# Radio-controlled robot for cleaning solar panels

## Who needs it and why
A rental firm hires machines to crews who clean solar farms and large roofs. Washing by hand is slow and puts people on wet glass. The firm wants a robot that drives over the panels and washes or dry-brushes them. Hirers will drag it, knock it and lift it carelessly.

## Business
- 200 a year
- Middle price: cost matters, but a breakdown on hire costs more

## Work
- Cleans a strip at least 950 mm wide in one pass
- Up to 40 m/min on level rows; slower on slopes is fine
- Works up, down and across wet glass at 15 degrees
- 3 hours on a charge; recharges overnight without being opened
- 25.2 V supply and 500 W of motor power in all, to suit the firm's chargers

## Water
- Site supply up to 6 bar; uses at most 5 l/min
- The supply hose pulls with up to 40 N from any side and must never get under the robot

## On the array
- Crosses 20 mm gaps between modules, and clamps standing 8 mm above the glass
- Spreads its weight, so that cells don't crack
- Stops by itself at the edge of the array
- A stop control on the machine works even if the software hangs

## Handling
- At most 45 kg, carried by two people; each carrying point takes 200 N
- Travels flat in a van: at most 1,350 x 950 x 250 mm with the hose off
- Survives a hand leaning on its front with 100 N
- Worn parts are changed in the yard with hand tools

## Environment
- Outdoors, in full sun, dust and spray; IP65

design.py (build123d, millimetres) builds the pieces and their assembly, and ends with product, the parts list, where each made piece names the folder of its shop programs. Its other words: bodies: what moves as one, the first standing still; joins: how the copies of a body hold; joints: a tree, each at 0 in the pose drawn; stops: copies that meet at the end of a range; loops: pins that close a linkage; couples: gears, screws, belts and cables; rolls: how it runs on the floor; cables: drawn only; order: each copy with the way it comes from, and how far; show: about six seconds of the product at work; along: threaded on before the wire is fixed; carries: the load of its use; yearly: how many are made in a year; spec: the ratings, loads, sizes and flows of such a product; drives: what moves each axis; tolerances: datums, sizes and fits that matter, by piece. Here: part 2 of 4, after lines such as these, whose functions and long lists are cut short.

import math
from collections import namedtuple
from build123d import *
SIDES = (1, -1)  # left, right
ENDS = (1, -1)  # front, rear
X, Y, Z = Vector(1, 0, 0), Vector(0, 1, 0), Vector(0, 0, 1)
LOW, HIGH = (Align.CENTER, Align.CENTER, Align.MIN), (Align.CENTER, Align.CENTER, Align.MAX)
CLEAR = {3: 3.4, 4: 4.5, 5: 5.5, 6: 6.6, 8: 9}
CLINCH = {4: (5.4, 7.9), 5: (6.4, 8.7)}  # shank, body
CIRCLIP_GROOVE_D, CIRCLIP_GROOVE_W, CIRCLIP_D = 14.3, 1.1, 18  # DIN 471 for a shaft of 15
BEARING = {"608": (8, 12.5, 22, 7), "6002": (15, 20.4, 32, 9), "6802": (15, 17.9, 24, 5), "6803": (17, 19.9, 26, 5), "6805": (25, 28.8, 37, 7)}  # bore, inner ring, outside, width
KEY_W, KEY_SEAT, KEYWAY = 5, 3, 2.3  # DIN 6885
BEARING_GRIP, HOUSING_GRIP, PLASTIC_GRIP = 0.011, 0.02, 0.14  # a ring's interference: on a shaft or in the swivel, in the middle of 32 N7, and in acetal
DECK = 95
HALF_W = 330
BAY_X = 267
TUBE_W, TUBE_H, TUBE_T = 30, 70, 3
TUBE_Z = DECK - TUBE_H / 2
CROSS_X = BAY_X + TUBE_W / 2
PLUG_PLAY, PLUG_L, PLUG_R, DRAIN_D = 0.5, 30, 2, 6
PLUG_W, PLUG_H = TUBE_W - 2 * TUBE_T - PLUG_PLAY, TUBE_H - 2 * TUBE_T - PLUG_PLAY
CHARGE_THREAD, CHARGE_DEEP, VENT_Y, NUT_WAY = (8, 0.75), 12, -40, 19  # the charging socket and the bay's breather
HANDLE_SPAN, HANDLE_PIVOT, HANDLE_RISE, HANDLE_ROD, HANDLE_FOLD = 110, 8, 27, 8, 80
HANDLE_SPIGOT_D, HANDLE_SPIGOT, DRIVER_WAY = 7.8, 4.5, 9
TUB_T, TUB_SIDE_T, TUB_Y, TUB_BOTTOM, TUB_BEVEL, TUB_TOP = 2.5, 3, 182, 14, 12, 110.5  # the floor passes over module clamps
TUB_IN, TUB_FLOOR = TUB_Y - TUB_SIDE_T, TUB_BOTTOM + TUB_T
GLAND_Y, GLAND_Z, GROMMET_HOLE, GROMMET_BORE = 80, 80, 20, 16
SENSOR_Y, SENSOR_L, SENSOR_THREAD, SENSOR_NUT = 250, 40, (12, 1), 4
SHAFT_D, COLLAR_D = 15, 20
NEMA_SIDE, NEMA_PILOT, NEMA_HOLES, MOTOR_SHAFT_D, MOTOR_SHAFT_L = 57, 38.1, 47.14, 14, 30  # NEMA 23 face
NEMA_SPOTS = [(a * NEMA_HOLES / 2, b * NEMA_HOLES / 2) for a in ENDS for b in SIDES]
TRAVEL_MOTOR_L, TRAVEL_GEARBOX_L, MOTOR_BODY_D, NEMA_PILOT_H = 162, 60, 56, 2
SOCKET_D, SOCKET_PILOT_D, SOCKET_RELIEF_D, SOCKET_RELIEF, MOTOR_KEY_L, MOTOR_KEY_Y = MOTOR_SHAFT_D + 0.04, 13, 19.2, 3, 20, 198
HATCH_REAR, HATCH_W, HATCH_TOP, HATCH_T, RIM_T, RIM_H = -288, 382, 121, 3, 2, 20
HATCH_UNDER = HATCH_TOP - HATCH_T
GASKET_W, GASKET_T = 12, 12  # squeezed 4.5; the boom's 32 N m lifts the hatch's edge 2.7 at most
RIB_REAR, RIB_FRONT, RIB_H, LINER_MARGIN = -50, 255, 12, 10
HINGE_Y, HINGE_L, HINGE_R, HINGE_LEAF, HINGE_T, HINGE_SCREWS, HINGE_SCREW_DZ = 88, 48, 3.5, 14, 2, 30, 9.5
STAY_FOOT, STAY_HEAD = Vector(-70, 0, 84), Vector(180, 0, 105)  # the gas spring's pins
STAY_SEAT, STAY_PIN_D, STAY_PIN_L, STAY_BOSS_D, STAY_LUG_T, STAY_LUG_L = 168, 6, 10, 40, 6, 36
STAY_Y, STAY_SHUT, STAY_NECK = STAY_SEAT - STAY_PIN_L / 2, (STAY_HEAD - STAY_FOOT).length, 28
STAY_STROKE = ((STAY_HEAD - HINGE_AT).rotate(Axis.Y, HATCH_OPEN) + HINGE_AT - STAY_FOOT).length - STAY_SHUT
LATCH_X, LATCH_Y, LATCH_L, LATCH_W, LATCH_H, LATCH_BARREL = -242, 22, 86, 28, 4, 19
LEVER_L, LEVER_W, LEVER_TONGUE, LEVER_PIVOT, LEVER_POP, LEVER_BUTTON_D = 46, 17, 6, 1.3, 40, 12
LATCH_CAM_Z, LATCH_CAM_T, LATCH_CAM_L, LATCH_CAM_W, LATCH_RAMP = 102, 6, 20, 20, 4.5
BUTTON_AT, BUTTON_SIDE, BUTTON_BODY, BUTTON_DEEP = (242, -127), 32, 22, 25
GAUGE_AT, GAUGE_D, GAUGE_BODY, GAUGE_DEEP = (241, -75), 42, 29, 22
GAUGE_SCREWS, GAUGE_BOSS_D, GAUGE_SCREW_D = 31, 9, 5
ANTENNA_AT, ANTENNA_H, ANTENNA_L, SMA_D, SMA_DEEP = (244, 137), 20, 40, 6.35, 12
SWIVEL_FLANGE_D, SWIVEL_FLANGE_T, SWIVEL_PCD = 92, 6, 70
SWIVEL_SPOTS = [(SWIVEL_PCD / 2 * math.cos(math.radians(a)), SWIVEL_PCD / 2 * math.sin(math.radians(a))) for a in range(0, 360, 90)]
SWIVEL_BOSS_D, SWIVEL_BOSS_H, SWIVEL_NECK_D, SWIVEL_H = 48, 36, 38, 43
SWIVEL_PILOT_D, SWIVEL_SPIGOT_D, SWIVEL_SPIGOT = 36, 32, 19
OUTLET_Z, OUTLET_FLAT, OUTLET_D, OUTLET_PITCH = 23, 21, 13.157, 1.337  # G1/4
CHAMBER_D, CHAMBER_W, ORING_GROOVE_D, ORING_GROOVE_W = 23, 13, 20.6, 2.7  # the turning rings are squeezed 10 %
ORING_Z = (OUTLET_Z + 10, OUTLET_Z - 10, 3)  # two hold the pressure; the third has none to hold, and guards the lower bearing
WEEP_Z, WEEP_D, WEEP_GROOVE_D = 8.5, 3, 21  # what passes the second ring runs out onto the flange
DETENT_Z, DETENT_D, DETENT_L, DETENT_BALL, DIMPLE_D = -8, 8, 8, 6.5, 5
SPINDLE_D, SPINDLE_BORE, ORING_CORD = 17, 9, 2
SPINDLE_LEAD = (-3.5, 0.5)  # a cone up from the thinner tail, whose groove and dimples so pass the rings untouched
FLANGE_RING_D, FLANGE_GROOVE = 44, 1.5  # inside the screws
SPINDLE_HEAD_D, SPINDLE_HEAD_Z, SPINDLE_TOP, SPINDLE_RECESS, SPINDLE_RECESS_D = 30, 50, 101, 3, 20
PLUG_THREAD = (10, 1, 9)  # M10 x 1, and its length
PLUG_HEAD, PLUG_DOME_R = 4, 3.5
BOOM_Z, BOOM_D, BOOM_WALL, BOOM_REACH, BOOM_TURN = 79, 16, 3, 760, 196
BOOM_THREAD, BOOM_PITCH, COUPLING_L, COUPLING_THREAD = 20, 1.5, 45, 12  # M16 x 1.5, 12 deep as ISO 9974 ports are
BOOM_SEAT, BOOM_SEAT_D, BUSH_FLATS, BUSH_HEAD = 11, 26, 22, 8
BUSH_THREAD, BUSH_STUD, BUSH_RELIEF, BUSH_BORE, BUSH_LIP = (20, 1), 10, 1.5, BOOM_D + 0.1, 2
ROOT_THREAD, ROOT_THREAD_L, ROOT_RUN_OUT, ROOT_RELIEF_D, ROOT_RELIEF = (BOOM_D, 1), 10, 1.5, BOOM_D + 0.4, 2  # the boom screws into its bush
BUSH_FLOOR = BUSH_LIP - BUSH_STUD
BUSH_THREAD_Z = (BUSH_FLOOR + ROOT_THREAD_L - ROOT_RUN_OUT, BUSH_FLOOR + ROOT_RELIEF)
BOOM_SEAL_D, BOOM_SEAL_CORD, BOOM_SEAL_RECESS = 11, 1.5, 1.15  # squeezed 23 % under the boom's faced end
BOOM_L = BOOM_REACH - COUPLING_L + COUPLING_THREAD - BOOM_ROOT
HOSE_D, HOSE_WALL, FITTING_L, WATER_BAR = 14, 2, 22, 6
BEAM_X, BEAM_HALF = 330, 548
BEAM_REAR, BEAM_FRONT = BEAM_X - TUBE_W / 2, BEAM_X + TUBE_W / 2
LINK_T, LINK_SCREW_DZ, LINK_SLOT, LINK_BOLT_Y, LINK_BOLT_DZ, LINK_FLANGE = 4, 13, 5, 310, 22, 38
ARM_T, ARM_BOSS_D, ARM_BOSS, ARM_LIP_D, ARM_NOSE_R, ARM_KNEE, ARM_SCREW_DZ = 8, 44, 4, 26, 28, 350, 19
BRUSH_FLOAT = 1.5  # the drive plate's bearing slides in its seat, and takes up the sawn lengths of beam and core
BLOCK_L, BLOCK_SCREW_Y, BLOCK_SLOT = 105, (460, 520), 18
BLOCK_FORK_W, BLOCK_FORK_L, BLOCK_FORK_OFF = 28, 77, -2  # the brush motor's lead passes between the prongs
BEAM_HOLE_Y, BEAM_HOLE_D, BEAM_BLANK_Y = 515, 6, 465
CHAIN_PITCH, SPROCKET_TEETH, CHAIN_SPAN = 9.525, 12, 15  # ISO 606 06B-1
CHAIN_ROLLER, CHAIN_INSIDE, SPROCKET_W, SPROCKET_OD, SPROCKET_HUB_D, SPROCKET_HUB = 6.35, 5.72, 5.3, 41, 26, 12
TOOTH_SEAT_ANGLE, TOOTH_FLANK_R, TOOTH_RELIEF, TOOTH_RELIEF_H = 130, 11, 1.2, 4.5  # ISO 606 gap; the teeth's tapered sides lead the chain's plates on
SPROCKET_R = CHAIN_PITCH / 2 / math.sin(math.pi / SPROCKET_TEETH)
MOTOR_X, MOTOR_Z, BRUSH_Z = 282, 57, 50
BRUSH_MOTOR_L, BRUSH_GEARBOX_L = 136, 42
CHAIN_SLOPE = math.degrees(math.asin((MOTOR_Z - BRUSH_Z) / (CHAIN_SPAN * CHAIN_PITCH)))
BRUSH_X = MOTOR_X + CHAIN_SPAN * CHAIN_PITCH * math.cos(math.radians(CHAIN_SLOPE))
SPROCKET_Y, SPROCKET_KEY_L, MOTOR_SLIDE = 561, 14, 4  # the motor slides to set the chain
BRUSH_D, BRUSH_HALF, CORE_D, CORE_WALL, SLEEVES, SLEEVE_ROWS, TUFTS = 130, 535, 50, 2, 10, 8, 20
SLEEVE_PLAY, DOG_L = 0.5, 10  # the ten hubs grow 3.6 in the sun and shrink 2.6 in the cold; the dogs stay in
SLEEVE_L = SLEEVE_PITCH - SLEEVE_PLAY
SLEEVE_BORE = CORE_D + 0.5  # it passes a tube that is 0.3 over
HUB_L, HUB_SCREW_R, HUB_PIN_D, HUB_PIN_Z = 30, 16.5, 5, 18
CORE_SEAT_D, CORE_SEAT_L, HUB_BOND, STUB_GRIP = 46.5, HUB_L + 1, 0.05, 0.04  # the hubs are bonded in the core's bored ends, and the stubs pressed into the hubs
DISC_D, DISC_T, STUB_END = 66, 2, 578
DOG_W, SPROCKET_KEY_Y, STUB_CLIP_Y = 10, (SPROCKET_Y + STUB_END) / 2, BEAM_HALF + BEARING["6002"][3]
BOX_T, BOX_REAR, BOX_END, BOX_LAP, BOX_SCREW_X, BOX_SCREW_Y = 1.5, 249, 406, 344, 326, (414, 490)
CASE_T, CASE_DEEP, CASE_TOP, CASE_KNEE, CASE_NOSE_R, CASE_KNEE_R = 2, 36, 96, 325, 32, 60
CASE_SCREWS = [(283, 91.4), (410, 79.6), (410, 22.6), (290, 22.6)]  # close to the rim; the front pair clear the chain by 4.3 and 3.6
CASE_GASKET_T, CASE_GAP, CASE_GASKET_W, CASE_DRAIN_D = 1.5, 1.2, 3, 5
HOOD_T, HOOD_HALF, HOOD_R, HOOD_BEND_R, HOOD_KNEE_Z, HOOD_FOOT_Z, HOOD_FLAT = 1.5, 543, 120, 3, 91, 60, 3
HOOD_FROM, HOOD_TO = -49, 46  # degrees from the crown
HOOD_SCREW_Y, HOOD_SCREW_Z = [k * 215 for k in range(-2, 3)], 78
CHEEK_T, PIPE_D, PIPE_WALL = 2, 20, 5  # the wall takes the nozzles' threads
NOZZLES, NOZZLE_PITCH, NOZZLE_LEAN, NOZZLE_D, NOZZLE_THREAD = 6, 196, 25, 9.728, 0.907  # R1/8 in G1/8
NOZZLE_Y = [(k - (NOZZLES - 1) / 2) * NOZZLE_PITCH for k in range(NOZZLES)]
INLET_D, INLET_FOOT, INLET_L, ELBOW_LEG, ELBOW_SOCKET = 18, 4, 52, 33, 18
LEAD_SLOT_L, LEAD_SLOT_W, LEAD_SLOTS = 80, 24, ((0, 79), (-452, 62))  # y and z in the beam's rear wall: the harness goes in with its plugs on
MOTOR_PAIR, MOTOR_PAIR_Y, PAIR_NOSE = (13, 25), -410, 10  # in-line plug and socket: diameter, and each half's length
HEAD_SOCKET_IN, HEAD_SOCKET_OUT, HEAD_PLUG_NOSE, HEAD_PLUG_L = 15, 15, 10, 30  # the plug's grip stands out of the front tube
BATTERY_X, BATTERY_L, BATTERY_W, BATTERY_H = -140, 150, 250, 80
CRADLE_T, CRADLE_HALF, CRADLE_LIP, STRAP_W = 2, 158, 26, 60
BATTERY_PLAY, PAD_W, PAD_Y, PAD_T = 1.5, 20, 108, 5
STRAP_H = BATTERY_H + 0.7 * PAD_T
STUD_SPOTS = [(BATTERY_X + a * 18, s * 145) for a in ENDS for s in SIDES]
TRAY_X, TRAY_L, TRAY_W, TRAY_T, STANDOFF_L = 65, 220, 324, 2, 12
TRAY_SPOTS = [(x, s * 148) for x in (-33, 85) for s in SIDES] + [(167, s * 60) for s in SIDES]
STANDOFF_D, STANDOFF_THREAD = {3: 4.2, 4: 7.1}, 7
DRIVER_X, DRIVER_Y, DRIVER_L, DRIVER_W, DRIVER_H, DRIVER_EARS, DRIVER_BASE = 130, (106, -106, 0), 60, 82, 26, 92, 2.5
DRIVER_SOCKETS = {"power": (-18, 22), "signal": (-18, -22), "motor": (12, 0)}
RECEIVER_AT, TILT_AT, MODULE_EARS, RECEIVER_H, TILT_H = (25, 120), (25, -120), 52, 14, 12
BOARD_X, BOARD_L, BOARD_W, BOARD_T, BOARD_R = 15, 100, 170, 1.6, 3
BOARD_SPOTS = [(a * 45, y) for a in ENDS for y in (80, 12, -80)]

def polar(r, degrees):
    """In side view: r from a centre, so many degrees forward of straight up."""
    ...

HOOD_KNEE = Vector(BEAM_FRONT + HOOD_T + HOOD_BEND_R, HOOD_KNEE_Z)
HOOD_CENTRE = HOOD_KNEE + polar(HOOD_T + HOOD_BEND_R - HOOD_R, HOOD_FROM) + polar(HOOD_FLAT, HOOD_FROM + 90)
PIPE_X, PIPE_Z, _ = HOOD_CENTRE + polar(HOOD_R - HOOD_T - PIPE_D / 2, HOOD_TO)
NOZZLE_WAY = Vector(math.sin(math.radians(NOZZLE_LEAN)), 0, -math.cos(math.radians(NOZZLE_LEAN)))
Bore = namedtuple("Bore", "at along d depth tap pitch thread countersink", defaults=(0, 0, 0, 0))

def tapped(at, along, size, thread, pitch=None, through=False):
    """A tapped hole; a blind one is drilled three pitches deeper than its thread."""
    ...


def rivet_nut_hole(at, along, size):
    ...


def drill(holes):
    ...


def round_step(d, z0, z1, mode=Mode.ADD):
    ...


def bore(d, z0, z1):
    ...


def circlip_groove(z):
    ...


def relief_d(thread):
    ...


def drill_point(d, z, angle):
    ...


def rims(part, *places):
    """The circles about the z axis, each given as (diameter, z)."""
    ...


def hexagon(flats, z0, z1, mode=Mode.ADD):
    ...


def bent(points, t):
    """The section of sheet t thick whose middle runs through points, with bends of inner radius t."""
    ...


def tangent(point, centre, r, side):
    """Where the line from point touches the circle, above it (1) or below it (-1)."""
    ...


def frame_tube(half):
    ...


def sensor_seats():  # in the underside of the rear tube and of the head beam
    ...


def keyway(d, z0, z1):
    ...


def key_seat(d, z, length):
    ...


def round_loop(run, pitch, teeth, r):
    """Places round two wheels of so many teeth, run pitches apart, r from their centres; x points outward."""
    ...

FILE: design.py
def make_hatch_rib():
    with BuildPart() as rib:
        with BuildSketch(Plane.XZ) as outline:
            with Locations(((RIB_REAR + RIB_FRONT) / 2, 0)):
                Rectangle(RIB_FRONT - RIB_REAR, RIB_H, align=(Align.CENTER, Align.MAX))
            fillet(outline.vertices().group_by(Axis.Y)[0], RIB_H - 3)
        extrude(amount=HATCH_T / 2, both=True)
    return rib.part


def make_hatch_liner():
    """Keeps the sun's heat in the black hatch off the battery; it is cut from the gasket's middle."""
    with BuildPart() as liner:
        with BuildSketch():
            RectangleRounded(BATTERY_L + 2 * LINER_MARGIN, BATTERY_W + 2 * LINER_MARGIN, LINER_MARGIN)
        extrude(amount=GASKET_T)
    return liner.part


def make_hatch_gasket():
    length, width = 2 * BAY_X - TUB_T, 2 * TUB_Y - TUB_SIDE_T
    with BuildPart() as gasket:
        with BuildSketch():
            RectangleRounded(length + GASKET_W, width + GASKET_W, 8)
            RectangleRounded(length - GASKET_W, width - GASKET_W, 2, mode=Mode.SUBTRACT)
        extrude(amount=GASKET_T)
    return gasket.part


def stay_boss_holes():
    return [tapped((0, 0, 0), Z, 5, TUB_IN - STAY_SEAT, through=True)]


def make_stay_boss():
    with BuildPart() as boss:
        round_step(STAY_BOSS_D, 0, TUB_IN - STAY_SEAT)
        chamfer(rims(boss, (STAY_BOSS_D, 0)), 1)
        drill(stay_boss_holes())
    return boss.part


def stay_lug_holes():
    return [tapped((0, 0, STAY_LUG_T), -Z, 5, STAY_LUG_T, through=True)]


def make_stay_lug():
    with BuildPart() as lug:
        with BuildSketch() as outline:
            with Locations((0, HATCH_UNDER - STAY_HEAD.Z)):
                Rectangle(STAY_LUG_L, HATCH_UNDER - STAY_HEAD.Z + 9, align=(Align.CENTER, Align.MAX))
            fillet(outline.vertices().group_by(Axis.Y)[0], 12)
        extrude(amount=STAY_LUG_T)
        drill(stay_lug_holes())
    return lug.part


def swivel_flange_holes():
    return [Bore((x, y, SWIVEL_FLANGE_T), -Z, CLEAR[4], SWIVEL_FLANGE_T, countersink=9) for x, y in SWIVEL_SPOTS]


def swivel_cross_holes():
    """The outlet."""
    return [tapped((OUTLET_FLAT, 0, OUTLET_Z), -X, OUTLET_D, 13, OUTLET_PITCH, through=True),
            Bore((-SWIVEL_BOSS_D / 2, 0, WEEP_Z), X, WEEP_D, (SWIVEL_BOSS_D - WEEP_GROOVE_D) / 2 + 0.5),
            *(Bore((0, s * SWIVEL_SPIGOT_D / 2, DETENT_Z), Y * -s, DETENT_D, DETENT_L + 5) for s in SIDES)]


def swivel_grooves():
    """In the bore, from the top: height, diameter and width."""
    return sorted([*((z, ORING_GROOVE_D, ORING_GROOVE_W) for z in ORING_Z), (OUTLET_Z, CHAMBER_D, CHAMBER_W), (WEEP_Z, WEEP_GROOVE_D, WEEP_D + 0.4)], reverse=True)


def make_swivel_body():
    upper, lower, width = BEARING["6803"][2], BEARING["6802"][2], BEARING["6803"][3]
    with BuildPart() as body:
        round_step(SWIVEL_SPIGOT_D, -SWIVEL_SPIGOT, 0)
        round_step(SWIVEL_PILOT_D, -HATCH_T, 0)
        round_step(SWIVEL_FLANGE_D, 0, SWIVEL_FLANGE_T)
        round_step(SWIVEL_BOSS_D, SWIVEL_FLANGE_T, SWIVEL_BOSS_H)
        round_step(SWIVEL_NECK_D, SWIVEL_BOSS_H, SWIVEL_H)
        bore(SPINDLE_D + 0.2, -SWIVEL_SPIGOT, SWIVEL_H)
        bore(upper - 4, SWIVEL_H - width - 1, SWIVEL_H)
        bore(lower - 4, -SWIVEL_SPIGOT, width + 1 - SWIVEL_SPIGOT)
        upper, lower = upper - BEARING_GRIP, lower - BEARING_GRIP
        bore(upper, SWIVEL_H - width, SWIVEL_H)
        bore(lower, -SWIVEL_SPIGOT, width - SWIVEL_SPIGOT)
        for z, d, w in swivel_grooves():
            bore(d, z - w / 2, z + w / 2)
        chamfer(rims(body, (SWIVEL_FLANGE_D, SWIVEL_FLANGE_T), (SWIVEL_BOSS_D, SWIVEL_BOSS_H), (SWIVEL_NECK_D, SWIVEL_H), (SWIVEL_SPIGOT_D, -SWIVEL_SPIGOT)), 1)
        chamfer(rims(body, (upper, SWIVEL_H), (lower, -SWIVEL_SPIGOT), (SPINDLE_D + 0.2, SWIVEL_H - width - 1)), 0.4)
        with BuildSketch():  # for the ring that seals the flange to the hatch
            Circle(FLANGE_RING_D / 2 + ORING_GROOVE_W)
            Circle(FLANGE_RING_D / 2, mode=Mode.SUBTRACT)
        extrude(amount=FLANGE_GROOVE, mode=Mode.SUBTRACT)
        with Locations((OUTLET_FLAT, 0, SWIVEL_FLANGE_T)):
            Box(SWIVEL_BOSS_D, SWIVEL_BOSS_D, SWIVEL_H, align=(Align.MIN, Align.CENTER, Align.MIN), mode=Mode.SUBTRACT)
        drill(swivel_flange_holes() + swivel_cross_holes())
    return body.part


def dimples():
    """The detents drop in when the boom points straight back, where it is parked before the hatch is opened, or straight ahead."""
    return [Bore((0, s * SHAFT_D / 2, DETENT_Z), Y * -s, DIMPLE_D, 0.6) for s in SIDES]


def spindle_cross_holes():
    return [*(Bore((e * SPINDLE_D / 2, 0, OUTLET_Z), X * -e, 7, SPINDLE_D / 2, countersink=9) for e in ENDS),  # countersunk to spare the top ring
            tapped((-BOOM_SEAT, 0, BOOM_Z), X, BUSH_THREAD[0], BUSH_STUD + 1.5, BUSH_THREAD[1]), *dimples()]


def make_spindle():
    tail, floor, (lead, track) = -SWIVEL_SPIGOT - 4, SPINDLE_TOP - SPINDLE_RECESS, SPINDLE_LEAD
    with BuildPart() as spindle:
        round_step(SHAFT_D, tail, lead)
        with Locations((0, 0, lead)):
            Cone(SHAFT_D / 2, SPINDLE_D / 2, track - lead, align=LOW)
        round_step(SPINDLE_D, track, SWIVEL_H)
        round_step(19.5, SWIVEL_H, SPINDLE_HEAD_Z)
        round_step(SPINDLE_HEAD_D, SPINDLE_HEAD_Z, SPINDLE_TOP)
        circlip_groove(-SWIVEL_SPIGOT - CIRCLIP_GROOVE_W)
        bore(SPINDLE_RECESS_D, floor, SPINDLE_TOP)
        bore(SPINDLE_BORE, OUTLET_Z, floor)
        drill_point(SPINDLE_BORE, OUTLET_Z, 140)
        bore(PLUG_THREAD[0], floor - PLUG_THREAD[2], floor)
        chamfer(rims(spindle, (SHAFT_D, tail), (SPINDLE_HEAD_D, SPINDLE_HEAD_Z), (SPINDLE_HEAD_D, SPINDLE_TOP)), 1)
        drill([Bore((-BOOM_SEAT, 0, BOOM_Z), -X, BOOM_SEAT_D, SPINDLE_HEAD_D), *spindle_cross_holes()])
        for dimple in dimples():
            with Locations(Plane(dimple.at, z_dir=-dimple.along)):
                drill_point(dimple.d, -dimple.depth, 118)
    return spindle.part


def make_boom_bush():
    """The boom screws in against its lip, and its end seals on an O-ring there. The hose's 31 N m bend the tube with 92 MPa; the plain mouth props it
    with 4 kN, 51 MPa, and the threaded end alone would bear them with 124 of its 240 MPa. The thread holds 160 N of water thrust and pull."""
    with BuildPart() as bush:
        hexagon(BUSH_FLATS, 0, BUSH_HEAD)
        round_step(relief_d(BUSH_THREAD), -BUSH_RELIEF, 0)
        round_step(BUSH_THREAD[0], -BUSH_STUD, -BUSH_RELIEF)
        bore(BOOM_D - 2 * BOOM_WALL, -BUSH_STUD, BUSH_HEAD)
        for z in (BUSH_FLOOR, BUSH_THREAD_Z[0]):
            bore(ROOT_RELIEF_D, z, z + ROOT_RELIEF)
        bore(BOOM_D, BUSH_FLOOR, BUSH_THREAD_Z[0])
        bore(BUSH_BORE, BUSH_THREAD_Z[0], BUSH_HEAD)
        bore(BOOM_SEAL_D + 2 * BOOM_SEAL_CORD, BUSH_FLOOR - BOOM_SEAL_RECESS, BUSH_FLOOR)
        chamfer(rims(bush, (BUSH_THREAD[0], -BUSH_STUD), (BUSH_BORE, BUSH_HEAD)), 0.6)
    return bush.part


def make_boom():
    with BuildPart() as boom:
        round_step(BOOM_D, 0, BOOM_L)
        bore(BOOM_D - 2 * BOOM_WALL, 0, BOOM_L)
    return boom.part


# ---------------------------------------------------------------- brush head

def beam_holes():
    rear, front, top = -TUBE_W / 2, TUBE_W / 2, TUBE_H / 2
    return [*(rivet_nut_hole((rear, s * LINK_BOLT_Y, k * LINK_BOLT_DZ), X, 6) for s in SIDES for k in SIDES),
            *(rivet_nut_hole((front, y, HOOD_SCREW_Z - TUBE_Z), -X, 5) for y in HOOD_SCREW_Y),
            *(Bore((0, -y, -top), Z, CLEAR[6], TUBE_T) for y in BLOCK_SCREW_Y),
            *(Bore((0, s * BOX_END, -top), Z, DRAIN_D, TUBE_T) for s in SIDES),
            rivet_nut_hole((BOX_SCREW_X - BEAM_X, -BOX_SCREW_Y[0], top), -Z, 4),
            Bore((BOX_SCREW_X - BEAM_X, -BOX_SCREW_Y[1], top), -Z, CLEAR[4], TUBE_T),
            Bore((rear, BEAM_HOLE_Y, 0), X, BEAM_HOLE_D, TUBE_T),
            Bore((rear, BEAM_BLANK_Y, MOTOR_Z - TUBE_Z), X, GROMMET_HOLE, TUBE_T), *sensor_seats()]


def lead_slots():
    with BuildSketch(Plane.YZ.offset(-TUBE_W / 2)) as slots:
        with Locations(*[(y, z - TUBE_Z) for y, z in LEAD_SLOTS]):
            SlotOverall(LEAD_SLOT_L, LEAD_SLOT_W)
    return slots.sketch


def make_head_beam():
    with BuildPart() as beam:
        frame_tube(BEAM_HALF)
        drill(beam_holes())
        extrude(lead_slots(), TUBE_T, dir=X, mode=Mode.SUBTRACT)
        with BuildSketch(Plane.XY.offset(TUBE_H / 2)):  # the left block slides, and so finds the brush's length
            with Locations(*[(0, y) for y in BLOCK_SCREW_Y]):
                SlotOverall(BLOCK_SLOT, CLEAR[6], rotation=90)
        extrude(amount=-TUBE_T, mode=Mode.SUBTRACT)
    return beam.part


def block_holes():
    return [*(tapped((0, k * ARM_SCREW_DZ, 0), -Z, 8, 17.5) for k in SIDES),
            *(tapped((0, PLUG_H / 2, y - BEAM_HALF), -Y, 6, 13) for y in BLOCK_SCREW_Y),
            tapped((BEAM_X - BOX_SCREW_X, -PLUG_H / 2, BOX_SCREW_Y[1] - BEAM_HALF), Y, 4, 9)]


def block_outline():
    with BuildSketch(Plane.YZ) as outline:
        Rectangle(PLUG_H, BLOCK_L, align=(Align.CENTER, Align.MAX))
        with Locations((BLOCK_FORK_OFF, -BLOCK_L)):
            RectangleRounded(BLOCK_FORK_W, 2 * BLOCK_FORK_L, 8, mode=Mode.SUBTRACT)
        fillet(outline.vertices().group_by(Axis.Y)[0], 3)
    return outline.sketch


def make_arm_block():
    with BuildPart() as block:
        extrude(block_outline(), PLUG_W / 2, both=True)
        chamfer([e for face in block.faces().filter_by(Axis.X) for e in face.edges()], 1)
        drill(block_holes())
    return block.part


def make_head_link():
    mid, rear = LINK_T / 2, BAY_X + 1 - BEAM_REAR
    with BuildPart() as link:
        extrude(bent([(rear, mid), (-mid, mid), (-mid, LINK_T - LINK_FLANGE)], LINK_T), TUBE_H / 2, both=True)
        fillet(link.edges().filter_by(Axis.Y).group_by(Axis.X)[0], 4)
        with BuildSketch(Plane.XZ):
            with Locations((CROSS_X - BEAM_REAR, 0)), GridLocations(0, 2 * LINK_SCREW_DZ, 1, 2):
                SlotCenterToCenter(LINK_SLOT, CLEAR[8], rotation=90)  # they set the bristles' depth
        extrude(amount=-LINK_T, mode=Mode.SUBTRACT)
        drill([Bore((0, LINK_BOLT_Y - HALF_W, k * LINK_BOLT_DZ), -X, CLEAR[6], LINK_T) for k in SIDES])
    return link.part


def nosed_outline(rear, top, knee, bottom, r):
    """In side view, about the brush: a square rear, a knee in the top and a round nose."""
    knee, heel = Vector(knee - BRUSH_X, top - BRUSH_Z), Vector(rear - BRUSH_X, bottom - BRUSH_Z)
    upper, lower = tangent(knee, (0, 0), r, 1), tangent(heel, (0, 0), r, -1)
    with BuildSketch() as outline:
        with BuildLine():
            Polyline(upper, knee, (heel.X, knee.Y), heel, lower)
            ThreePointArc(lower, (r, 0), upper)
        make_face()
    return outline.sketch, knee


def case_outline(inset=0):
    sharp, knee = nosed_outline(BOX_REAR, CASE_TOP, CASE_KNEE, BRUSH_Z - CASE_NOSE_R, CASE_NOSE_R)
    with BuildSketch() as outline:
        add(sharp)
        fillet(outline.vertices().sort_by_distance(knee)[0], CASE_KNEE_R)
        if inset:
            offset(amount=-inset)
    return outline.sketch


def arm_screw_holes():
    return [Bore((BEAM_X - BRUSH_X, TUBE_Z + k * ARM_SCREW_DZ - BRUSH_Z, 0), Z, CLEAR[8], ARM_T) for k in SIDES]

def bearing_boss(part, way):
    """The brush bearing's seat, open to the brush; the plate's outer face looks along way."""
    *_, seat, width = BEARING["6002"]
    face = 0 if way > 0 else ARM_T
    seat -= HOUSING_GRIP if way < 0 else 0  # the end arm's bearing locates the brush, and stays in when the arm is drawn off
    width += BRUSH_FLOAT if way > 0 else 0
    round_step(ARM_BOSS_D, *sorted((face, face + way * (ARM_T + ARM_BOSS))))
    bore(ARM_LIP_D, -ARM_BOSS, ARM_T + ARM_BOSS)
    bore(seat, *sorted((face, face + way * width)))
    chamfer(rims(part, (seat, face)), 0.5)


def arm_outline():
    return nosed_outline(BEAM_REAR, DECK, ARM_KNEE, DECK - TUBE_H, ARM_NOSE_R)[0]


def make_end_arm():
    with BuildPart() as arm:
        extrude(arm_outline(), ARM_T, dir=Z)
        bearing_boss(arm, -1)
        drill(arm_screw_holes())
    return arm.part


MOTOR_SEAT = Vector(MOTOR_X - BRUSH_X, MOTOR_Z - BRUSH_Z)


def motor_window():
    with BuildSketch() as window:
        with Locations(MOTOR_SEAT):
            SlotCenterToCenter(MOTOR_SLIDE, NEMA_PILOT + 0.1)
    return window.sketch


def drive_plate_holes():
    return [*arm_screw_holes(), *(tapped((a - BRUSH_X, b - BRUSH_Z, 0), Z, 4, ARM_T, through=True) for a, b in CASE_SCREWS)]


def make_drive_plate():
    with BuildPart() as plate:
        extrude(case_outline(), ARM_T, dir=Z)
        bearing_boss(plate, 1)
        with BuildSketch():
            add(motor_window())
            with Locations(MOTOR_SEAT), Locations(*NEMA_SPOTS):
                SlotCenterToCenter(MOTOR_SLIDE, CLEAR[5])
        extrude(amount=ARM_T, mode=Mode.SUBTRACT)
        drill(drive_plate_holes())
    return plate.part


def make_chain_cover_rim():
    with BuildPart() as rim:
        extrude(case_outline(), CASE_DEEP - CASE_T, dir=Z)
        extrude(case_outline(CASE_T), CASE_DEEP - CASE_T, dir=Z, mode=Mode.SUBTRACT)
        split(bisect_by=Plane.YZ.offset(BOX_REAR - BRUSH_X + 2 * CASE_T))
        drill([Bore((BEAM_X - BRUSH_X, -CASE_NOSE_R, CASE_DEEP / 2), Y, CASE_DRAIN_D, CASE_T)])
    return rim.part


def make_chain_cover_gasket():
    spots = [(x - BRUSH_X, z - BRUSH_Z) for x, z in CASE_SCREWS]
    with BuildPart() as gasket:
        with BuildSketch():
            add(case_outline())
            add(case_outline(CASE_GASKET_W), mode=Mode.SUBTRACT)
            with Locations(*spots):
                Circle(CLEAR[4] / 2 + 2)
                Circle(CLEAR[4] / 2, mode=Mode.SUBTRACT)
        extrude(amount=CASE_GASKET_T, dir=Z)
    return gasket.part


def make_chain_cover_face():
    rear, mid = BOX_REAR - BRUSH_X, CASE_T / 2
    with BuildPart() as face:
        extrude(Plane.XZ * bent([(rear + mid, 0), (rear + mid, CASE_DEEP - mid), (2 * CASE_NOSE_R, CASE_DEEP - mid)], CASE_T), CASE_TOP, both=True)
        extrude(case_outline(), CASE_DEEP, dir=Z, mode=Mode.INTERSECT)
        drill([Bore((x - BRUSH_X, z - BRUSH_Z, CASE_DEEP), -Z, CLEAR[4], CASE_T) for x, z in CASE_SCREWS])
    return face.part


def make_motor_box():
    mid, foot, length = BOX_T / 2, DECK - TUBE_H, BEAM_HALF - BOX_END
    lap, reach = BOX_LAP - BOX_REAR, BEAM_REAR - 0.5 - BOX_REAR
    with BuildPart() as box:
        extrude(Plane.XZ.offset(2 * BOX_T) * bent([(reach, foot - mid), (mid, foot - mid), (mid, DECK + mid), (lap, DECK + mid)], BOX_T), length - 2 * BOX_T, dir=-Y)
        extrude(Plane.XY.offset(foot + 2 * BOX_T) * bent([(mid, -2 * BOX_T - 1), (mid, -mid), (reach - 1.5, -mid)], BOX_T), TUBE_H - 4 * BOX_T, dir=Z)
        drill([Bore((BOX_SCREW_X - BOX_REAR, BOX_END - y, DECK), Z, CLEAR[4], BOX_T) for y in BOX_SCREW_Y])
    return box.part


def hood_side(depth):
    """The corners of the hood's section, depth under its outer face."""
    knee = HOOD_KNEE + polar(HOOD_BEND_R + HOOD_T - depth, HOOD_FROM)
    return (Vector(BEAM_FRONT + depth, HOOD_FOOT_Z), Vector(BEAM_FRONT + depth, HOOD_KNEE_Z), knee,
            HOOD_CENTRE + polar(HOOD_R - depth, HOOD_FROM), HOOD_CENTRE + polar(HOOD_R - depth, HOOD_TO))


def make_hood():
    notch = HOOD_TO - 12
    with BuildPart() as hood:
        with BuildSketch(Plane.XZ):
            with BuildLine():
                for depth in (0, HOOD_T):
                    foot, bend, flat, start, lip = hood_side(depth)
                    Line(foot, bend)
                    RadiusArc(bend, flat, HOOD_BEND_R + HOOD_T - depth)
                    Line(flat, start)
                    RadiusArc(start, lip, HOOD_R - depth)
                for k in (0, -1):
                    Line(hood_side(0)[k], hood_side(HOOD_T)[k])
            make_face()
        extrude(amount=HOOD_HALF, both=True)
        with BuildSketch(Plane.XZ):
            Polygon(HOOD_CENTRE, HOOD_CENTRE + polar(2 * HOOD_R, HOOD_TO + 5), HOOD_CENTRE + polar(2 * HOOD_R, notch), align=None)
        extrude(amount=INLET_D / 2 + 0.5, both=True, mode=Mode.SUBTRACT)  # round the inlet, filled by its weld
        drill([Bore((BEAM_FRONT, y, HOOD_SCREW_Z), X, CLEAR[5], HOOD_T) for y in HOOD_SCREW_Y])
    return hood.part


def make_hood_cheek():
    wide = PIPE_D + 2 * HOOD_T
    inner = HOOD_R - wide
    _, bend, flat, start, lip = hood_side(0)
    heel = Vector(BEAM_FRONT, HOOD_CENTRE.Y + math.sqrt(inner ** 2 - (HOOD_CENTRE.X - BEAM_FRONT - 12) ** 2))
    with BuildPart() as cheek:
        with BuildSketch(Plane.XZ):
            with BuildLine():
                Polyline(heel + X * 12, heel, bend)
                RadiusArc(bend, flat, HOOD_BEND_R + HOOD_T)
                Line(flat, start)
                RadiusArc(start, lip, HOOD_R)
                ThreePointArc(lip, Vector(PIPE_X, PIPE_Z) + polar(wide / 2, HOOD_TO + 90), HOOD_CENTRE + polar(inner, HOOD_TO))
                RadiusArc(heel + X * 12, HOOD_CENTRE + polar(inner, HOOD_TO), inner)
            make_face()
        extrude(amount=CHEEK_T / 2, both=True)
    return cheek.part


def pipe_holes():
    return [Bore((0, 0, PIPE_D / 2), -Z, HOSE_D, PIPE_D / 2 - INLET_FOOT),
            *(tapped(NOZZLE_WAY * (PIPE_D / 2) + Y * y, -NOZZLE_WAY, NOZZLE_D, PIPE_D / 2 - 1, NOZZLE_THREAD, through=True) for y in NOZZLE_Y)]


def make_spray_pipe():
    with BuildPart() as pipe:
        with BuildSketch(Plane.XZ):
            Circle(PIPE_D / 2)
            Circle(PIPE_D / 2 - PIPE_WALL, mode=Mode.SUBTRACT)
        extrude(amount=HOOD_HALF, both=True)
        drill(pipe_holes())
        drill_point(HOSE_D, INLET_FOOT, 118)
    return pipe.part


def make_inlet_stub():
    with BuildPart() as stub:
        round_step(HOSE_D, 0, INLET_L)
        round_step(INLET_D, PIPE_D / 2 - INLET_FOOT, INLET_L - ELBOW_SOCKET - 2)  # the elbow's collet needs 2 to let go
        bore(HOSE_D - 2 * HOSE_WALL, 0, INLET_L)
        chamfer(rims(stub, (HOSE_D, INLET_L)), 0.8)  # spares the elbow's seal
    return stub.part


def core_holes():
    return [Bore((0, -k * CORE_D / 2, s * (BRUSH_HALF - HUB_PIN_Z)), Y * k, HUB_PIN_D, CORE_WALL + 1) for s in SIDES for k in SIDES]


def core_seats():
    return [Bore((0, 0, s * BRUSH_HALF), Z * -s, CORE_SEAT_D, CORE_SEAT_L) for s in SIDES]


def make_brush_core():
    with BuildPart() as core:
        round_step(CORE_D, -BRUSH_HALF, BRUSH_HALF)
        bore(CORE_D - 2 * CORE_WALL, -BRUSH_HALF, BRUSH_HALF)
        drill(core_seats() + core_holes())
        for seat in core_seats():
            with Locations(Plane(seat.at, z_dir=-seat.along)):
                drill_point(seat.d, -seat.depth, 118)
    return core.part


def pin_hole(d):
    return [Bore((0, -d / 2, -HUB_PIN_Z), Y, HUB_PIN_D, d)]


def hub_holes():
    return [tapped(Vector(HUB_SCREW_R, 0, 0).rotate(Axis.Z, a), -Z, 4, 10) for a in (0, 120, 240)]


HUB_D = CORE_SEAT_D - HUB_BOND


def make_brush_hub():
    with BuildPart() as hub:
        round_step(HUB_D, -HUB_L, 0)
        bore(SHAFT_D, -HUB_L, 0)
        chamfer(hub.edges().filter_by(GeomType.CIRCLE), 0.5)
        drill(pin_hole(HUB_D) + hub_holes())
    return hub.part


def make_brush_disc():
    with BuildPart() as disc:
        with BuildSketch():
            Circle(DISC_D / 2)
            Circle((COLLAR_D + 1) / 2, mode=Mode.SUBTRACT)
            with PolarLocations(HUB_SCREW_R, 3):
                Circle(CLEAR[4] / 2, mode=Mode.SUBTRACT)
            with PolarLocations(DISC_D / 2, 2, start_angle=90):  # for the bristle sleeves' dogs
                Rectangle(DISC_D - CORE_D + 2, DOG_W + 0.2, mode=Mode.SUBTRACT)
        extrude(amount=DISC_T)
    return disc.part


def brush_stub(driven):
    collar, shoulder, end = BEAM_HALF - BRUSH_HALF, SPROCKET_Y - BRUSH_HALF, STUB_END - BRUSH_HALF
    seat = SHAFT_D + BEARING_GRIP if driven else SHAFT_D
    with BuildPart() as stub:
        round_step(SHAFT_D + STUB_GRIP, -HUB_L, 0)
        round_step(COLLAR_D, 0, collar)
        round_step(seat, collar, shoulder - 0.5)
        with Locations((0, 0, shoulder)):
            Cone(seat / 2, MOTOR_SHAFT_D / 2, 0.5, align=HIGH)
        round_step(MOTOR_SHAFT_D, shoulder, end)
        chamfer(rims(stub, (SHAFT_D + STUB_GRIP, -HUB_L), (MOTOR_SHAFT_D, end)), 0.5)
        drill(pin_hole(SHAFT_D + STUB_GRIP))
        if driven:
            key_seat(MOTOR_SHAFT_D, SPROCKET_KEY_Y - BRUSH_HALF, SPROCKET_KEY_L)
        else:
            circlip_groove(STUB_CLIP_Y - BRUSH_HALF)
    return stub.part


def make_idle_stub():
    return brush_stub(False)


def make_driven_stub():
    return brush_stub(True)


def sprocket_outline():
    seat = CHAIN_ROLLER / 2 + 0.1
    step = 360 / SPROCKET_TEETH
    first, second = Vector(SPROCKET_R, 0), Vector(SPROCKET_R, 0).rotate(Axis.Z, step)
    chord, out = (second - first).normalized(), (first + second).normalized()
    rise = SPROCKET_OD / 2 - 0.1 - (first + second).length / 2
    way = X.rotate(Axis.Z, (TOOTH_SEAT_ANGLE + step) / 2 - 90)  # from a roller's centre to where its seat meets the flank; x runs along the chord
    foot, centre = way * seat, way * (seat + TOOTH_FLANK_R)
    tip = Vector(centre.X - math.sqrt(TOOTH_FLANK_R ** 2 - (rise - centre.Y) ** 2), rise)
    corners = [first + chord * p.X + out * p.Y for p in (foot, tip)] + [second - chord * p.X + out * p.Y for p in (tip, foot)]
    with BuildSketch() as outline:
        with BuildLine():
            for k in range(SPROCKET_TEETH):
                a, b, c, d = (p.rotate(Axis.Z, k * step) for p in corners)
                RadiusArc(a, b, -TOOTH_FLANK_R)
                Line(b, c)
                RadiusArc(c, d, -TOOTH_FLANK_R)
                RadiusArc(d, a.rotate(Axis.Z, step), seat)
        make_face()
    return outline.sketch


def sprocket_holes():
    return [tapped((0, SPROCKET_HUB_D / 2, SPROCKET_HUB / 2), -Y, 5, (SPROCKET_HUB_D - MOTOR_SHAFT_D) / 2 + 1, through=True)]


def make_sprocket():
    width = SPROCKET_HUB + SPROCKET_W
    with BuildPart() as sprocket:
        round_step(SPROCKET_HUB_D, 0, SPROCKET_HUB)
        extrude(Plane.XY.offset(SPROCKET_HUB) * sprocket_outline(), SPROCKET_W, dir=Z)
        for z, inward in ((SPROCKET_HUB, 1), (width, -1)):
            with BuildSketch(Plane.XZ):
                Polygon((SPROCKET_OD / 2 - TOOTH_RELIEF_H, z), (SPROCKET_OD / 2, z), (SPROCKET_OD / 2, z + inward * TOOTH_RELIEF), align=None)
            revolve(axis=Axis.Z, mode=Mode.SUBTRACT)
        bore(MOTOR_SHAFT_D, 0, width)
        chamfer(rims(sprocket, (MOTOR_SHAFT_D, 0), (MOTOR_SHAFT_D, width)), 0.3)
        keyway(MOTOR_SHAFT_D, 0, width)
        drill(sprocket_holes())
    return sprocket.part


# ---------------------------------------------------------------- the bay's fittings

DRIVER_SPOTS = [(DRIVER_X, y + s * DRIVER_EARS / 2) for y in DRIVER_Y for s in SIDES]
MODULE_SPOTS = [(x + e * MODULE_EARS / 2, y) for x, y in (RECEIVER_AT, TILT_AT) for e in ENDS]


def tray_holes():
    return [*(Bore((x - TRAY_X, y, TRAY_T), -Z, CLINCH[4][0], TRAY_T) for x, y in DRIVER_SPOTS + MODULE_SPOTS),
            *(Bore((BOARD_X + x - TRAY_X, y, TRAY_T), -Z, STANDOFF_D[3], TRAY_T) for x, y in BOARD_SPOTS)]


def make_tray():
    with BuildPart() as tray:
        with BuildSketch():
            RectangleRounded(TRAY_L, TRAY_W, 8)
            with Locations((BOARD_X - TRAY_X, 0)):
                RectangleRounded(BOARD_L - 30, BOARD_W - 30, 10, mode=Mode.SUBTRACT)
            with Locations(*[(x - TRAY_X, y) for x, y in TRAY_SPOTS]):
                Circle(CLEAR[4] / 2, mode=Mode.SUBTRACT)
        extrude(amount=TRAY_T)
        drill(tray_holes())
    return tray.part


def stud_holes():
    return [Bore((x - BATTERY_X, y, 0), Z, CLEAR[6], CRADLE_T) for x, y in STUD_SPOTS]


def make_battery_cradle():
    x, mid = BATTERY_L / 2 + BATTERY_PLAY + CRADLE_T / 2, CRADLE_T / 2
    with BuildPart() as cradle:
        extrude(Plane.XZ * bent([(-x, CRADLE_LIP), (-x, mid), (x, mid), (x, CRADLE_LIP)], CRADLE_T), CRADLE_HALF, both=True)
        with BuildSketch():
            RectangleRounded(BATTERY_L - 40, BATTERY_W - 40, 10)
        extrude(amount=CRADLE_T, mode=Mode.SUBTRACT)
        drill(stud_holes())
    return cradle.part


def make_battery_strap():
    y, mid = BATTERY_W / 2 + BATTERY_PLAY + CRADLE_T / 2, CRADLE_T / 2
    half = [(CRADLE_HALF, mid), (y, mid), (y, STRAP_H + mid)]
    with BuildPart() as strap:
        extrude(Plane.YZ * bent(half + [(-a, b) for a, b in half[::-1]], CRADLE_T), STRAP_W / 2, both=True)
        drill(stud_holes())
    return strap.part


def make_battery_pad():
    with BuildPart() as pad:
        with BuildSketch():
            RectangleRounded(STRAP_W - 4, PAD_W, 3)
        extrude(amount=-PAD_T)
    return pad.part


def make_control_board():
    with BuildPart() as board:
        with BuildSketch():
            RectangleRounded(BOARD_L, BOARD_W, BOARD_R)
            with Locations(*BOARD_SPOTS):
                Circle(3.2 / 2, mode=Mode.SUBTRACT)
        extrude(amount=BOARD_T)
    return board.part


# ---------------------------------------------------------------- bought units

def gearmotor_case(gearbox, length):
    with BuildPart() as case:
        with BuildSketch():
            RectangleRounded(NEMA_SIDE, NEMA_SIDE, 4)
        extrude(amount=-gearbox)
        round_step(MOTOR_BODY_D, -length, -gearbox)
        chamfer(rims(case, (MOTOR_BODY_D, -length)), 2)
        round_step(NEMA_PILOT, 0, NEMA_PILOT_H)
        bore(MOTOR_SHAFT_D + 0.1, -10, NEMA_PILOT_H)
        drill([Bore(spot, -Z, 5, 13) for spot in NEMA_SPOTS])
    return case.part


def make_travel_motor():
    return gearmotor_case(TRAVEL_GEARBOX_L, TRAVEL_MOTOR_L)


def gearmotor_output(key_z, key_l):
    with BuildPart() as shaft:
        round_step(MOTOR_SHAFT_D, -10, MOTOR_SHAFT_L)
        chamfer(rims(shaft, (MOTOR_SHAFT_D, MOTOR_SHAFT_L)), 0.5)
        key_seat(MOTOR_SHAFT_D, key_z, key_l)
    return shaft.part


def make_travel_output():
    return gearmotor_output(MOTOR_KEY_Y - TUB_IN, MOTOR_KEY_L)


def make_brush_motor():
    return gearmotor_case(BRUSH_GEARBOX_L, BRUSH_MOTOR_L)


def make_brush_output():
    return gearmotor_output(SPROCKET_KEY_Y - BEAM_HALF, SPROCKET_KEY_L)


def make_key(length):
    with BuildPart() as key:
        with BuildSketch(Plane.YZ):
            SlotOverall(length, KEY_W, rotation=90)
        extrude(amount=KEY_W)
    return key.part


def make_chain():
    pins = [place.position for place in round_loop(CHAIN_SPAN, CHAIN_PITCH, SPROCKET_TEETH, SPROCKET_R)]
    links = [Pos((a + b) / 2) * Rot(0, 0, math.degrees(math.atan2((b - a).Y, (b - a).X))) for a, b in zip(pins, pins[1:] + pins[:1])]
    with BuildPart() as chain:
        for first, inside in ((0, CHAIN_INSIDE / 2), (1, CHAIN_INSIDE / 2 + 1.2)):
            with BuildSketch(Plane.XY.offset(inside), Plane.XY.offset(-inside - 1.2)):
                with Locations(*links[first::2]):
                    SlotCenterToCenter(CHAIN_PITCH, 8.2 - 0.4 * first)
            extrude(amount=1.2)
        with Locations(*pins):
            Cylinder(CHAIN_ROLLER / 2, CHAIN_INSIDE)
    return chain.part


def make_bristle_sleeve():
    """Rows of nylon tufts on a hub whose dogs drive its neighbour; each tuft is drawn solid."""
    row, root = SLEEVE_L / SLEEVE_ROWS, CORE_D / 2 + 6
    with BuildPart() as sleeve:
        round_step(2 * root, 0, SLEEVE_L)
        for k in range(SLEEVE_ROWS):
            with BuildSketch(Plane.XY.offset(k * row + 1)):
                Circle(BRUSH_D / 2)
                with PolarLocations(root + 2, TUFTS, start_angle=k % 2 * 180 / TUFTS):
                    Polygon((0, 0), (BRUSH_D / 2 - root, -2), (BRUSH_D / 2 - root, 2), align=None, mode=Mode.SUBTRACT)
            extrude(amount=row - 2)
        with BuildSketch(Plane.XY.offset(-DOG_L)):
            Circle(root - 1)
            Rectangle(DOG_W, 2 * root, mode=Mode.INTERSECT)
        extrude(amount=DOG_L)
        with Locations((0, 0, SLEEVE_L)):
            Box(DOG_W + 0.2, 2 * root - 1, DOG_L + 0.2, align=HIGH, mode=Mode.SUBTRACT)
        bore(SLEEVE_BORE, -DOG_L, SLEEVE_L)
        down = Y.rotate(Axis.Z, -CHAIN_SLOPE)
        split(bisect_by=Plane(down * BRUSH_Z, z_dir=-down))  # the roller is round; the tufts that the glass bends are cut off at it
    return sleeve.part


def make_handle_post():
    with BuildPart() as post:
        round_step(13, 0, HANDLE_PIVOT + 5)
        chamfer(rims(post, (13, HANDLE_PIVOT + 5)), 1)
        round_step(HANDLE_SPIGOT_D, -HANDLE_SPIGOT, 0)
        bore(5, -HANDLE_SPIGOT, 3)
        with Locations((0, -2, HANDLE_PIVOT - 4.2)):
            Box(5, 10, 12, align=LOW, mode=Mode.SUBTRACT)
        with Locations((0, 0, HANDLE_PIVOT)):
            Cylinder(1.5, 6, rotation=(0, 90, 0))
    return post.part


def make_handle_bail():
    half = HANDLE_SPAN / 2
    with BuildPart() as bail:
        with BuildLine(Plane.XZ) as path:
            FilletPolyline((-half, 8.5), (-half, HANDLE_RISE), (half, HANDLE_RISE), (half, 8.5), radius=11)
        with BuildSketch(Plane((-half, 0, 8.5))):
            Circle(HANDLE_ROD / 2)
        sweep(path=path.line)
        with BuildSketch(Plane.YZ.offset(-half), Plane.YZ.offset(half)):
            Circle(3)
            Rectangle(6, 9, align=(Align.CENTER, Align.MIN))
            Circle(1.5, mode=Mode.SUBTRACT)
        extrude(amount=2.5, both=True)
    return bail.part


def hinge_leaf(way):
    """The lower leaf (-1) has the outer knuckles and the pin, the upper leaf (1) the middle knuckle."""
    middle = HINGE_L / 2
    with BuildPart() as leaf:
        with Locations((HINGE_T / 2 - HINGE_R, 0, way * HINGE_LEAF / 2)):
            Box(HINGE_T, HINGE_L, HINGE_LEAF)
        Cylinder(HINGE_R + 0.3, HINGE_L, rotation=(90, 0, 0), mode=Mode.SUBTRACT)
        with BuildSketch(Plane.XZ) as knuckle:
            Circle(HINGE_R - 0.1)
            with Locations((HINGE_T / 2 - HINGE_R, way * HINGE_R)):
                Rectangle(HINGE_T, 2 * HINGE_R)
        extrude(amount=middle / 2 - 0.1 if way > 0 else HINGE_L / 2, both=True)
        if way > 0:
            Cylinder(1.55, HINGE_L, rotation=(90, 0, 0), mode=Mode.SUBTRACT)
        else:
            Cylinder(HINGE_R + 0.3, middle, rotation=(90, 0, 0), mode=Mode.SUBTRACT)
            Cylinder(1.5, HINGE_L, rotation=(90, 0, 0))
        drill([Bore((-HINGE_R, k * HINGE_SCREWS / 2, way * HINGE_SCREW_DZ), X, CLEAR[4], HINGE_T) for k in SIDES])
    return leaf.part


def make_latch_housing():
    """Its button lets the lever spring up out of the recess."""
    deep = HATCH_TOP - LATCH_CAM_Z - 0.2
    with BuildPart() as housing:
        with BuildSketch():
            with Locations((0, -LATCH_Y)):
                RectangleRounded(LATCH_W, LATCH_L, 11)
        extrude(amount=LATCH_H)
        chamfer(housing.edges().group_by(Axis.Z)[-1], 1)
        with BuildSketch(Plane.XY.offset(LATCH_H)):
            with Locations((0, -3)):
                RectangleRounded(LEVER_W + 1, LEVER_L - 2.5, 3, align=(Align.CENTER, Align.MAX))
            with Locations((0, -LEVER_L - 2 - LEVER_BUTTON_D / 2)):
                Circle(LEVER_BUTTON_D / 2 + 0.5)
                Circle(LEVER_BUTTON_D / 2, mode=Mode.SUBTRACT)
        extrude(amount=1 - LATCH_H, mode=Mode.SUBTRACT)
        round_step(LATCH_BARREL, -deep, 0)
        with Locations((0, -2 * LATCH_Y)):
            Cylinder(3, HATCH_T + 1, align=HIGH)
        bore(14.1, 1, LATCH_H)
        bore(11.1, -deep, 1)
    return housing.part


def make_latch_core():
    deep = HATCH_TOP - LATCH_CAM_Z
    with BuildPart() as core:
        round_step(14, 1, LATCH_H)
        round_step(11, -deep, 1)
        Box(6, 6, deep + LATCH_CAM_T, align=HIGH)
        with Locations((0, 3, LATCH_H)):
            Box(LEVER_TONGUE + 0.2, 11, LATCH_H + 1.6, align=(Align.CENTER, Align.MAX, Align.MAX), mode=Mode.SUBTRACT)
        with Locations((0, 0, LEVER_PIVOT)):
            Cylinder(1.25, LEVER_TONGUE + 1, rotation=(0, 90, 0))
        bore(4, -deep - LATCH_CAM_T, 10 - deep - LATCH_CAM_T)
    return core.part


def make_latch_lever():
    """Raised, it turns the cam and is the grip that lifts the hatch."""
    with BuildPart() as lever:
        with BuildSketch(Plane.XY.offset(LEVER_PIVOT)):
            Rectangle(LEVER_TONGUE, 10, align=(Align.CENTER, Align.MAX))
            with Locations((0, -7.5)):
                RectangleRounded(LEVER_W, LEVER_L - 7.5, 2.5, align=(Align.CENTER, Align.MAX))
        extrude(amount=2.5)
        with Locations((0, 0, LEVER_PIVOT)):
            Cylinder(2.5, LEVER_TONGUE, rotation=(0, 90, 0))
            Cylinder(1.3, LEVER_TONGUE, rotation=(0, 90, 0), mode=Mode.SUBTRACT)
    return lever.part


def make_latch_cam():
    half = LATCH_CAM_W / 2
    with BuildPart() as cam:
        with BuildSketch():
            with Locations(((half - LATCH_CAM_L) / 2, 0)):
                SlotOverall(LATCH_CAM_L + half, LATCH_CAM_W)
            Rectangle(6.05, 6.05, mode=Mode.SUBTRACT)
        extrude(amount=-LATCH_CAM_T)
        with BuildSketch(Plane.YZ.offset(-7)):  # the ramp that draws the hatch down onto its gasket
            Polygon((-3, 0), (half, -LATCH_RAMP), (half, 0), align=None)
        extrude(amount=LATCH_CAM_L, dir=-X, mode=Mode.SUBTRACT)
    return cam.part


def make_stop_button():
    with BuildPart() as button:
        with BuildSketch():
            RectangleRounded(BUTTON_SIDE, BUTTON_SIDE, 3)
        extrude(amount=5)
        with BuildSketch(Plane.XY.offset(5)):
            RectangleRounded(BUTTON_SIDE - 6, BUTTON_SIDE - 6, 2)
        extrude(amount=1.5)
        round_step(BUTTON_BODY, -BUTTON_DEEP, 0)
    return button.part


def make_charge_gauge():
    with BuildPart() as gauge:
        round_step(GAUGE_D, 0, 2)
        chamfer(rims(gauge, (GAUGE_D, 2)), 1)
        bore(GAUGE_D - 8, 1.4, 2)
        with Locations((0, 0, 1.4)):
            Box(10, 22, 0.6, align=HIGH, mode=Mode.SUBTRACT)
        with BuildSketch(Plane.XY.offset(1.4)), GridLocations(GAUGE_SCREWS, 0, 2, 1):
            Circle(GAUGE_BOSS_D / 2)
        extrude(amount=0.6)
        with BuildSketch(Plane.XY.offset(2)), GridLocations(GAUGE_SCREWS, 0, 2, 1):  # the bezel's two screw heads
            Circle(GAUGE_SCREW_D / 2)
            RegularPolygon(1, 6, major_radius=False, mode=Mode.SUBTRACT)
        extrude(amount=1)
        round_step(GAUGE_BODY, -GAUGE_DEEP, 0)
    return gauge.part


def make_antenna_base():
    with BuildPart() as base:
        round_step(SMA_D, -SMA_DEEP, ANTENNA_H)
        hexagon(8, 0, 2)
        hexagon(8, 6, 13)
        with Locations((0, 0, ANTENNA_H)):
            Box(7, 7, 7)
    return base.part


def make_antenna():
    with BuildPart() as whip:
        Cone(3.5, 2.5, ANTENNA_L - 3.5, align=LOW)
        fillet(whip.edges().group_by(Axis.Z)[-1], 2)
    return whip.part


def make_outlet_fitting():
    with BuildPart() as fitting:
        round_step(OUTLET_D, -8, 0)
        hexagon(22, 0, 12)
        round_step(21, 12, FITTING_L - 4)
        bore(8, -8, 2)
        bore(HOSE_D, 2, FITTING_L)
    return fitting.part


def make_ring(inside, outside, width):
    with BuildPart() as ring:
        round_step(outside, 0, width)
        bore(inside, 0, width)
    return ring.part


def make_inlet_elbow():
    with BuildPart() as elbow:
        Sphere(9.5)
        for way in (-Z, -X):
            with Locations(Plane((0, 0, 0), z_dir=way)):
                round_step(18, 0, 12)
                round_step(22, 12, ELBOW_LEG - 5)
                round_step(17, ELBOW_LEG - 5, ELBOW_LEG - 2)
                round_step(21, ELBOW_LEG - 2, ELBOW_LEG)
        with Locations((-13, 0, -13)):
            Cylinder(4.5, 5, rotation=(90, 0, 0))
            Cylinder(1.7, 5, rotation=(90, 0, 0), mode=Mode.SUBTRACT)
        for way in (-Z, -X):
            with Locations(Plane((0, 0, 0), z_dir=way)):
                bore(HOSE_D - 2 * HOSE_WALL, -4, ELBOW_LEG)
                bore(HOSE_D, ELBOW_LEG - ELBOW_SOCKET, ELBOW_LEG)
    return elbow.part


def make_nozzle():
    with BuildPart() as nozzle:
        round_step(NOZZLE_D, -6, 0.5)
        hexagon(12, 0.5, 6)
        round_step(10, 6, 15)
        chamfer(rims(nozzle, (10, 15)), 1)
        with Locations((0, 0, 15)):  # the fan spreads along the slot
            Box(10, 1.2, 2, align=HIGH, mode=Mode.SUBTRACT)
        bore(5, -6, 11)
        bore(1.1, 11, 15)
    return nozzle.part


def make_hose_coupling():
    with BuildPart() as coupling:
        round_step(19, 0, COUPLING_L)
        for start, end in ((1, 13), (15, 18), (20, 30), (34, COUPLING_L - 1)):
            round_step(23, start, end)
            chamfer(rims(coupling, (23, start), (23, end)), 1)
        bore(BOOM_D, 0, COUPLING_THREAD)
        bore(10, 0, COUPLING_L)
    return coupling.part


def make_spindle_plug():
    with BuildPart() as plug:
        round_step(10, -7, 0)
        round_step(14, 0, PLUG_HEAD)
        fillet(rims(plug, (14, PLUG_HEAD)), PLUG_DOME_R)
        hexagon(5, 0, PLUG_HEAD, Mode.SUBTRACT)
    return plug.part


def make_circlip():
    with BuildPart() as clip:
        round_step(CIRCLIP_D, 0, 1)
        bore(CIRCLIP_GROOVE_D, 0, 1)
        Box(12, 2, 1, align=(Align.MIN, Align.CENTER, Align.MIN), mode=Mode.SUBTRACT)
    return clip.part


def make_detent():
    """A spring plunger; its ball is drawn pressed back by the spindle."""
    with BuildPart() as plunger:
        round_step(DETENT_D + 0.5, 0, 1)
        round_step(DETENT_D + 0.05, -DETENT_L, 0)
        with Locations((0, 0, (SHAFT_D + DETENT_BALL - SWIVEL_SPIGOT_D) / 2)):
            Sphere(DETENT_BALL / 2)
    return plunger.part


def make_o_ring(d, cord=ORING_CORD):
    with BuildPart() as ring:
        Torus((d + cord) / 2, cord / 2)
    return ring.part


def stay_eye(z):
    with BuildSketch(Plane.XZ) as eye:
        with Locations((0, z)):
            Circle(6.5)
            Circle(STAY_PIN_D / 2 + 0.05, mode=Mode.SUBTRACT)
    extrude(eye.sketch, STAY_PIN_L / 2 - 0.2, both=True)


def make_stay_rod():
    piston = STAY_NECK + 10 + STAY_STROKE
    with BuildPart() as rod:
        stay_eye(0)
        round_step(6, 5, piston)
        round_step(12.9, piston, piston + 8)
    return rod.part


def make_stay_tube():
    end = STAY_SHUT - STAY_NECK + 5
    with BuildPart() as tube:
        round_step(15, STAY_NECK, end)
        round_step(8, end, STAY_SHUT - 5)
        stay_eye(STAY_SHUT)
        bore(6.1, STAY_NECK, STAY_NECK + 10)
        bore(13, STAY_NECK + 10, end - 4)
    return tube.part


def make_head_socket():
    with BuildPart() as socket:
        round_step(16, -TUB_T - HEAD_SOCKET_IN, HEAD_SOCKET_OUT)
        hexagon(19, 0, 3)
        bore(12, HEAD_SOCKET_OUT - HEAD_PLUG_NOSE, HEAD_SOCKET_OUT)
        chamfer(rims(socket, (12, HEAD_SOCKET_OUT)), 0.8)
    return socket.part

def make_head_plug():
    grip = GROMMET_BORE - 0.5
    with BuildPart() as plug:
        round_step(12, -HEAD_PLUG_NOSE, 0)
        round_step(grip, 0, HEAD_PLUG_L)
        chamfer(rims(plug, (grip, HEAD_PLUG_L)), 2)
    return plug.part


def make_lead_plug(d, length):
    with BuildPart() as plug:
        round_step(d, -length, 0)
        round_step(d - 4, 0, PAIR_NOSE)
        chamfer(rims(plug, (d, -length)), 2)
    return plug.part


def make_lead_socket(d, length):
    with BuildPart() as socket:
        round_step(d, 0, length)
        bore(d - 4, 0, PAIR_NOSE)
        chamfer(rims(socket, (d, length)), 2)
        chamfer(rims(socket, (d - 4, 0)), 0.5)
    return socket.part


def make_charge_socket():  # with its cap on
    with BuildPart() as socket:
        round_step(CHARGE_THREAD[0], -CHARGE_DEEP, 0)
        hexagon(10, 0, 2)
        round_step(10, 2, 5)
        chamfer(rims(socket, (10, 5)), 1)
    return socket.part


def make_breather():
    with BuildPart() as vent:
        round_step(12, -8, 0)
        hexagon(15, 0, 3)
        round_step(14, 3, 7)
        chamfer(rims(vent, (14, 7)), 1.5)
        bore(6, -8, 3)
    return vent.part


def make_battery():
    with BuildPart() as pack:
        Box(BATTERY_L, BATTERY_W, BATTERY_H, align=LOW)
        fillet(pack.edges(), 4)
    return pack.part


def make_motor_driver():
    with BuildPart() as driver:
        Box(DRIVER_L, DRIVER_EARS + 10, DRIVER_BASE, align=LOW)
        Box(DRIVER_L, DRIVER_W, DRIVER_H - 6, align=LOW)
        with Locations(*DRIVER_SOCKETS.values()):
            Box(10, 22, DRIVER_H, align=LOW)
        drill([Bore((0, s * DRIVER_EARS / 2), Z, CLEAR[4], DRIVER_BASE) for s in SIDES])
    return driver.part


def eared_module(height):
    with BuildPart() as module:
        Box(MODULE_EARS + 10, 26, DRIVER_BASE, align=LOW)
        Box(MODULE_EARS - 10, 26, height, align=LOW)
        drill([Bore((e * MODULE_EARS / 2, 0), Z, CLEAR[4], DRIVER_BASE) for e in ENDS])
    return module.part


def make_receiver():
    return eared_module(RECEIVER_H)


def make_tilt_sensor():
    return eared_module(TILT_H)


def make_edge_sensor():
    with BuildPart() as sensor:
        round_step(SENSOR_THREAD[0], 0, SENSOR_L - 8)
        round_step(10, SENSOR_L - 8, SENSOR_L)
    return sensor.part


def make_gland():
    with BuildPart() as gland:
        round_step(12, -8, 5.5)
        hexagon(15, 0, 3.5)
        round_step(17, 5.5, 22)
        chamfer(rims(gland, (17, 22)), 2.5)
        bore(6, -8, 22)
    return gland.part


def make_grommet(blind=False):
    with BuildPart() as grommet:
        round_step(GROMMET_HOLE + 3, 0, 1.5)
        round_step(GROMMET_HOLE, -TUBE_T, 0)
        round_step(GROMMET_HOLE + 1.2, -TUBE_T - 1.5, -TUBE_T)
        bore(GROMMET_BORE, -TUBE_T - 1.5, 0 if blind else 1.5)
    return grommet.part


def make_slot_grommet():
    with BuildPart() as grommet:
        for more, z0, z1, mode in ((3, 0, 1.5, Mode.ADD), (0, -TUBE_T, 0, Mode.ADD), (1.2, -TUBE_T - 1.5, -TUBE_T, Mode.ADD), (-4, -TUBE_T - 1.5, 1.5, Mode.SUBTRACT)):
            with BuildSketch(Plane.XY.offset(z0)):
                SlotOverall(LEAD_SLOT_L + more, LEAD_SLOT_W + more)
            extrude(amount=z1 - z0, mode=mode)
    return grommet.part
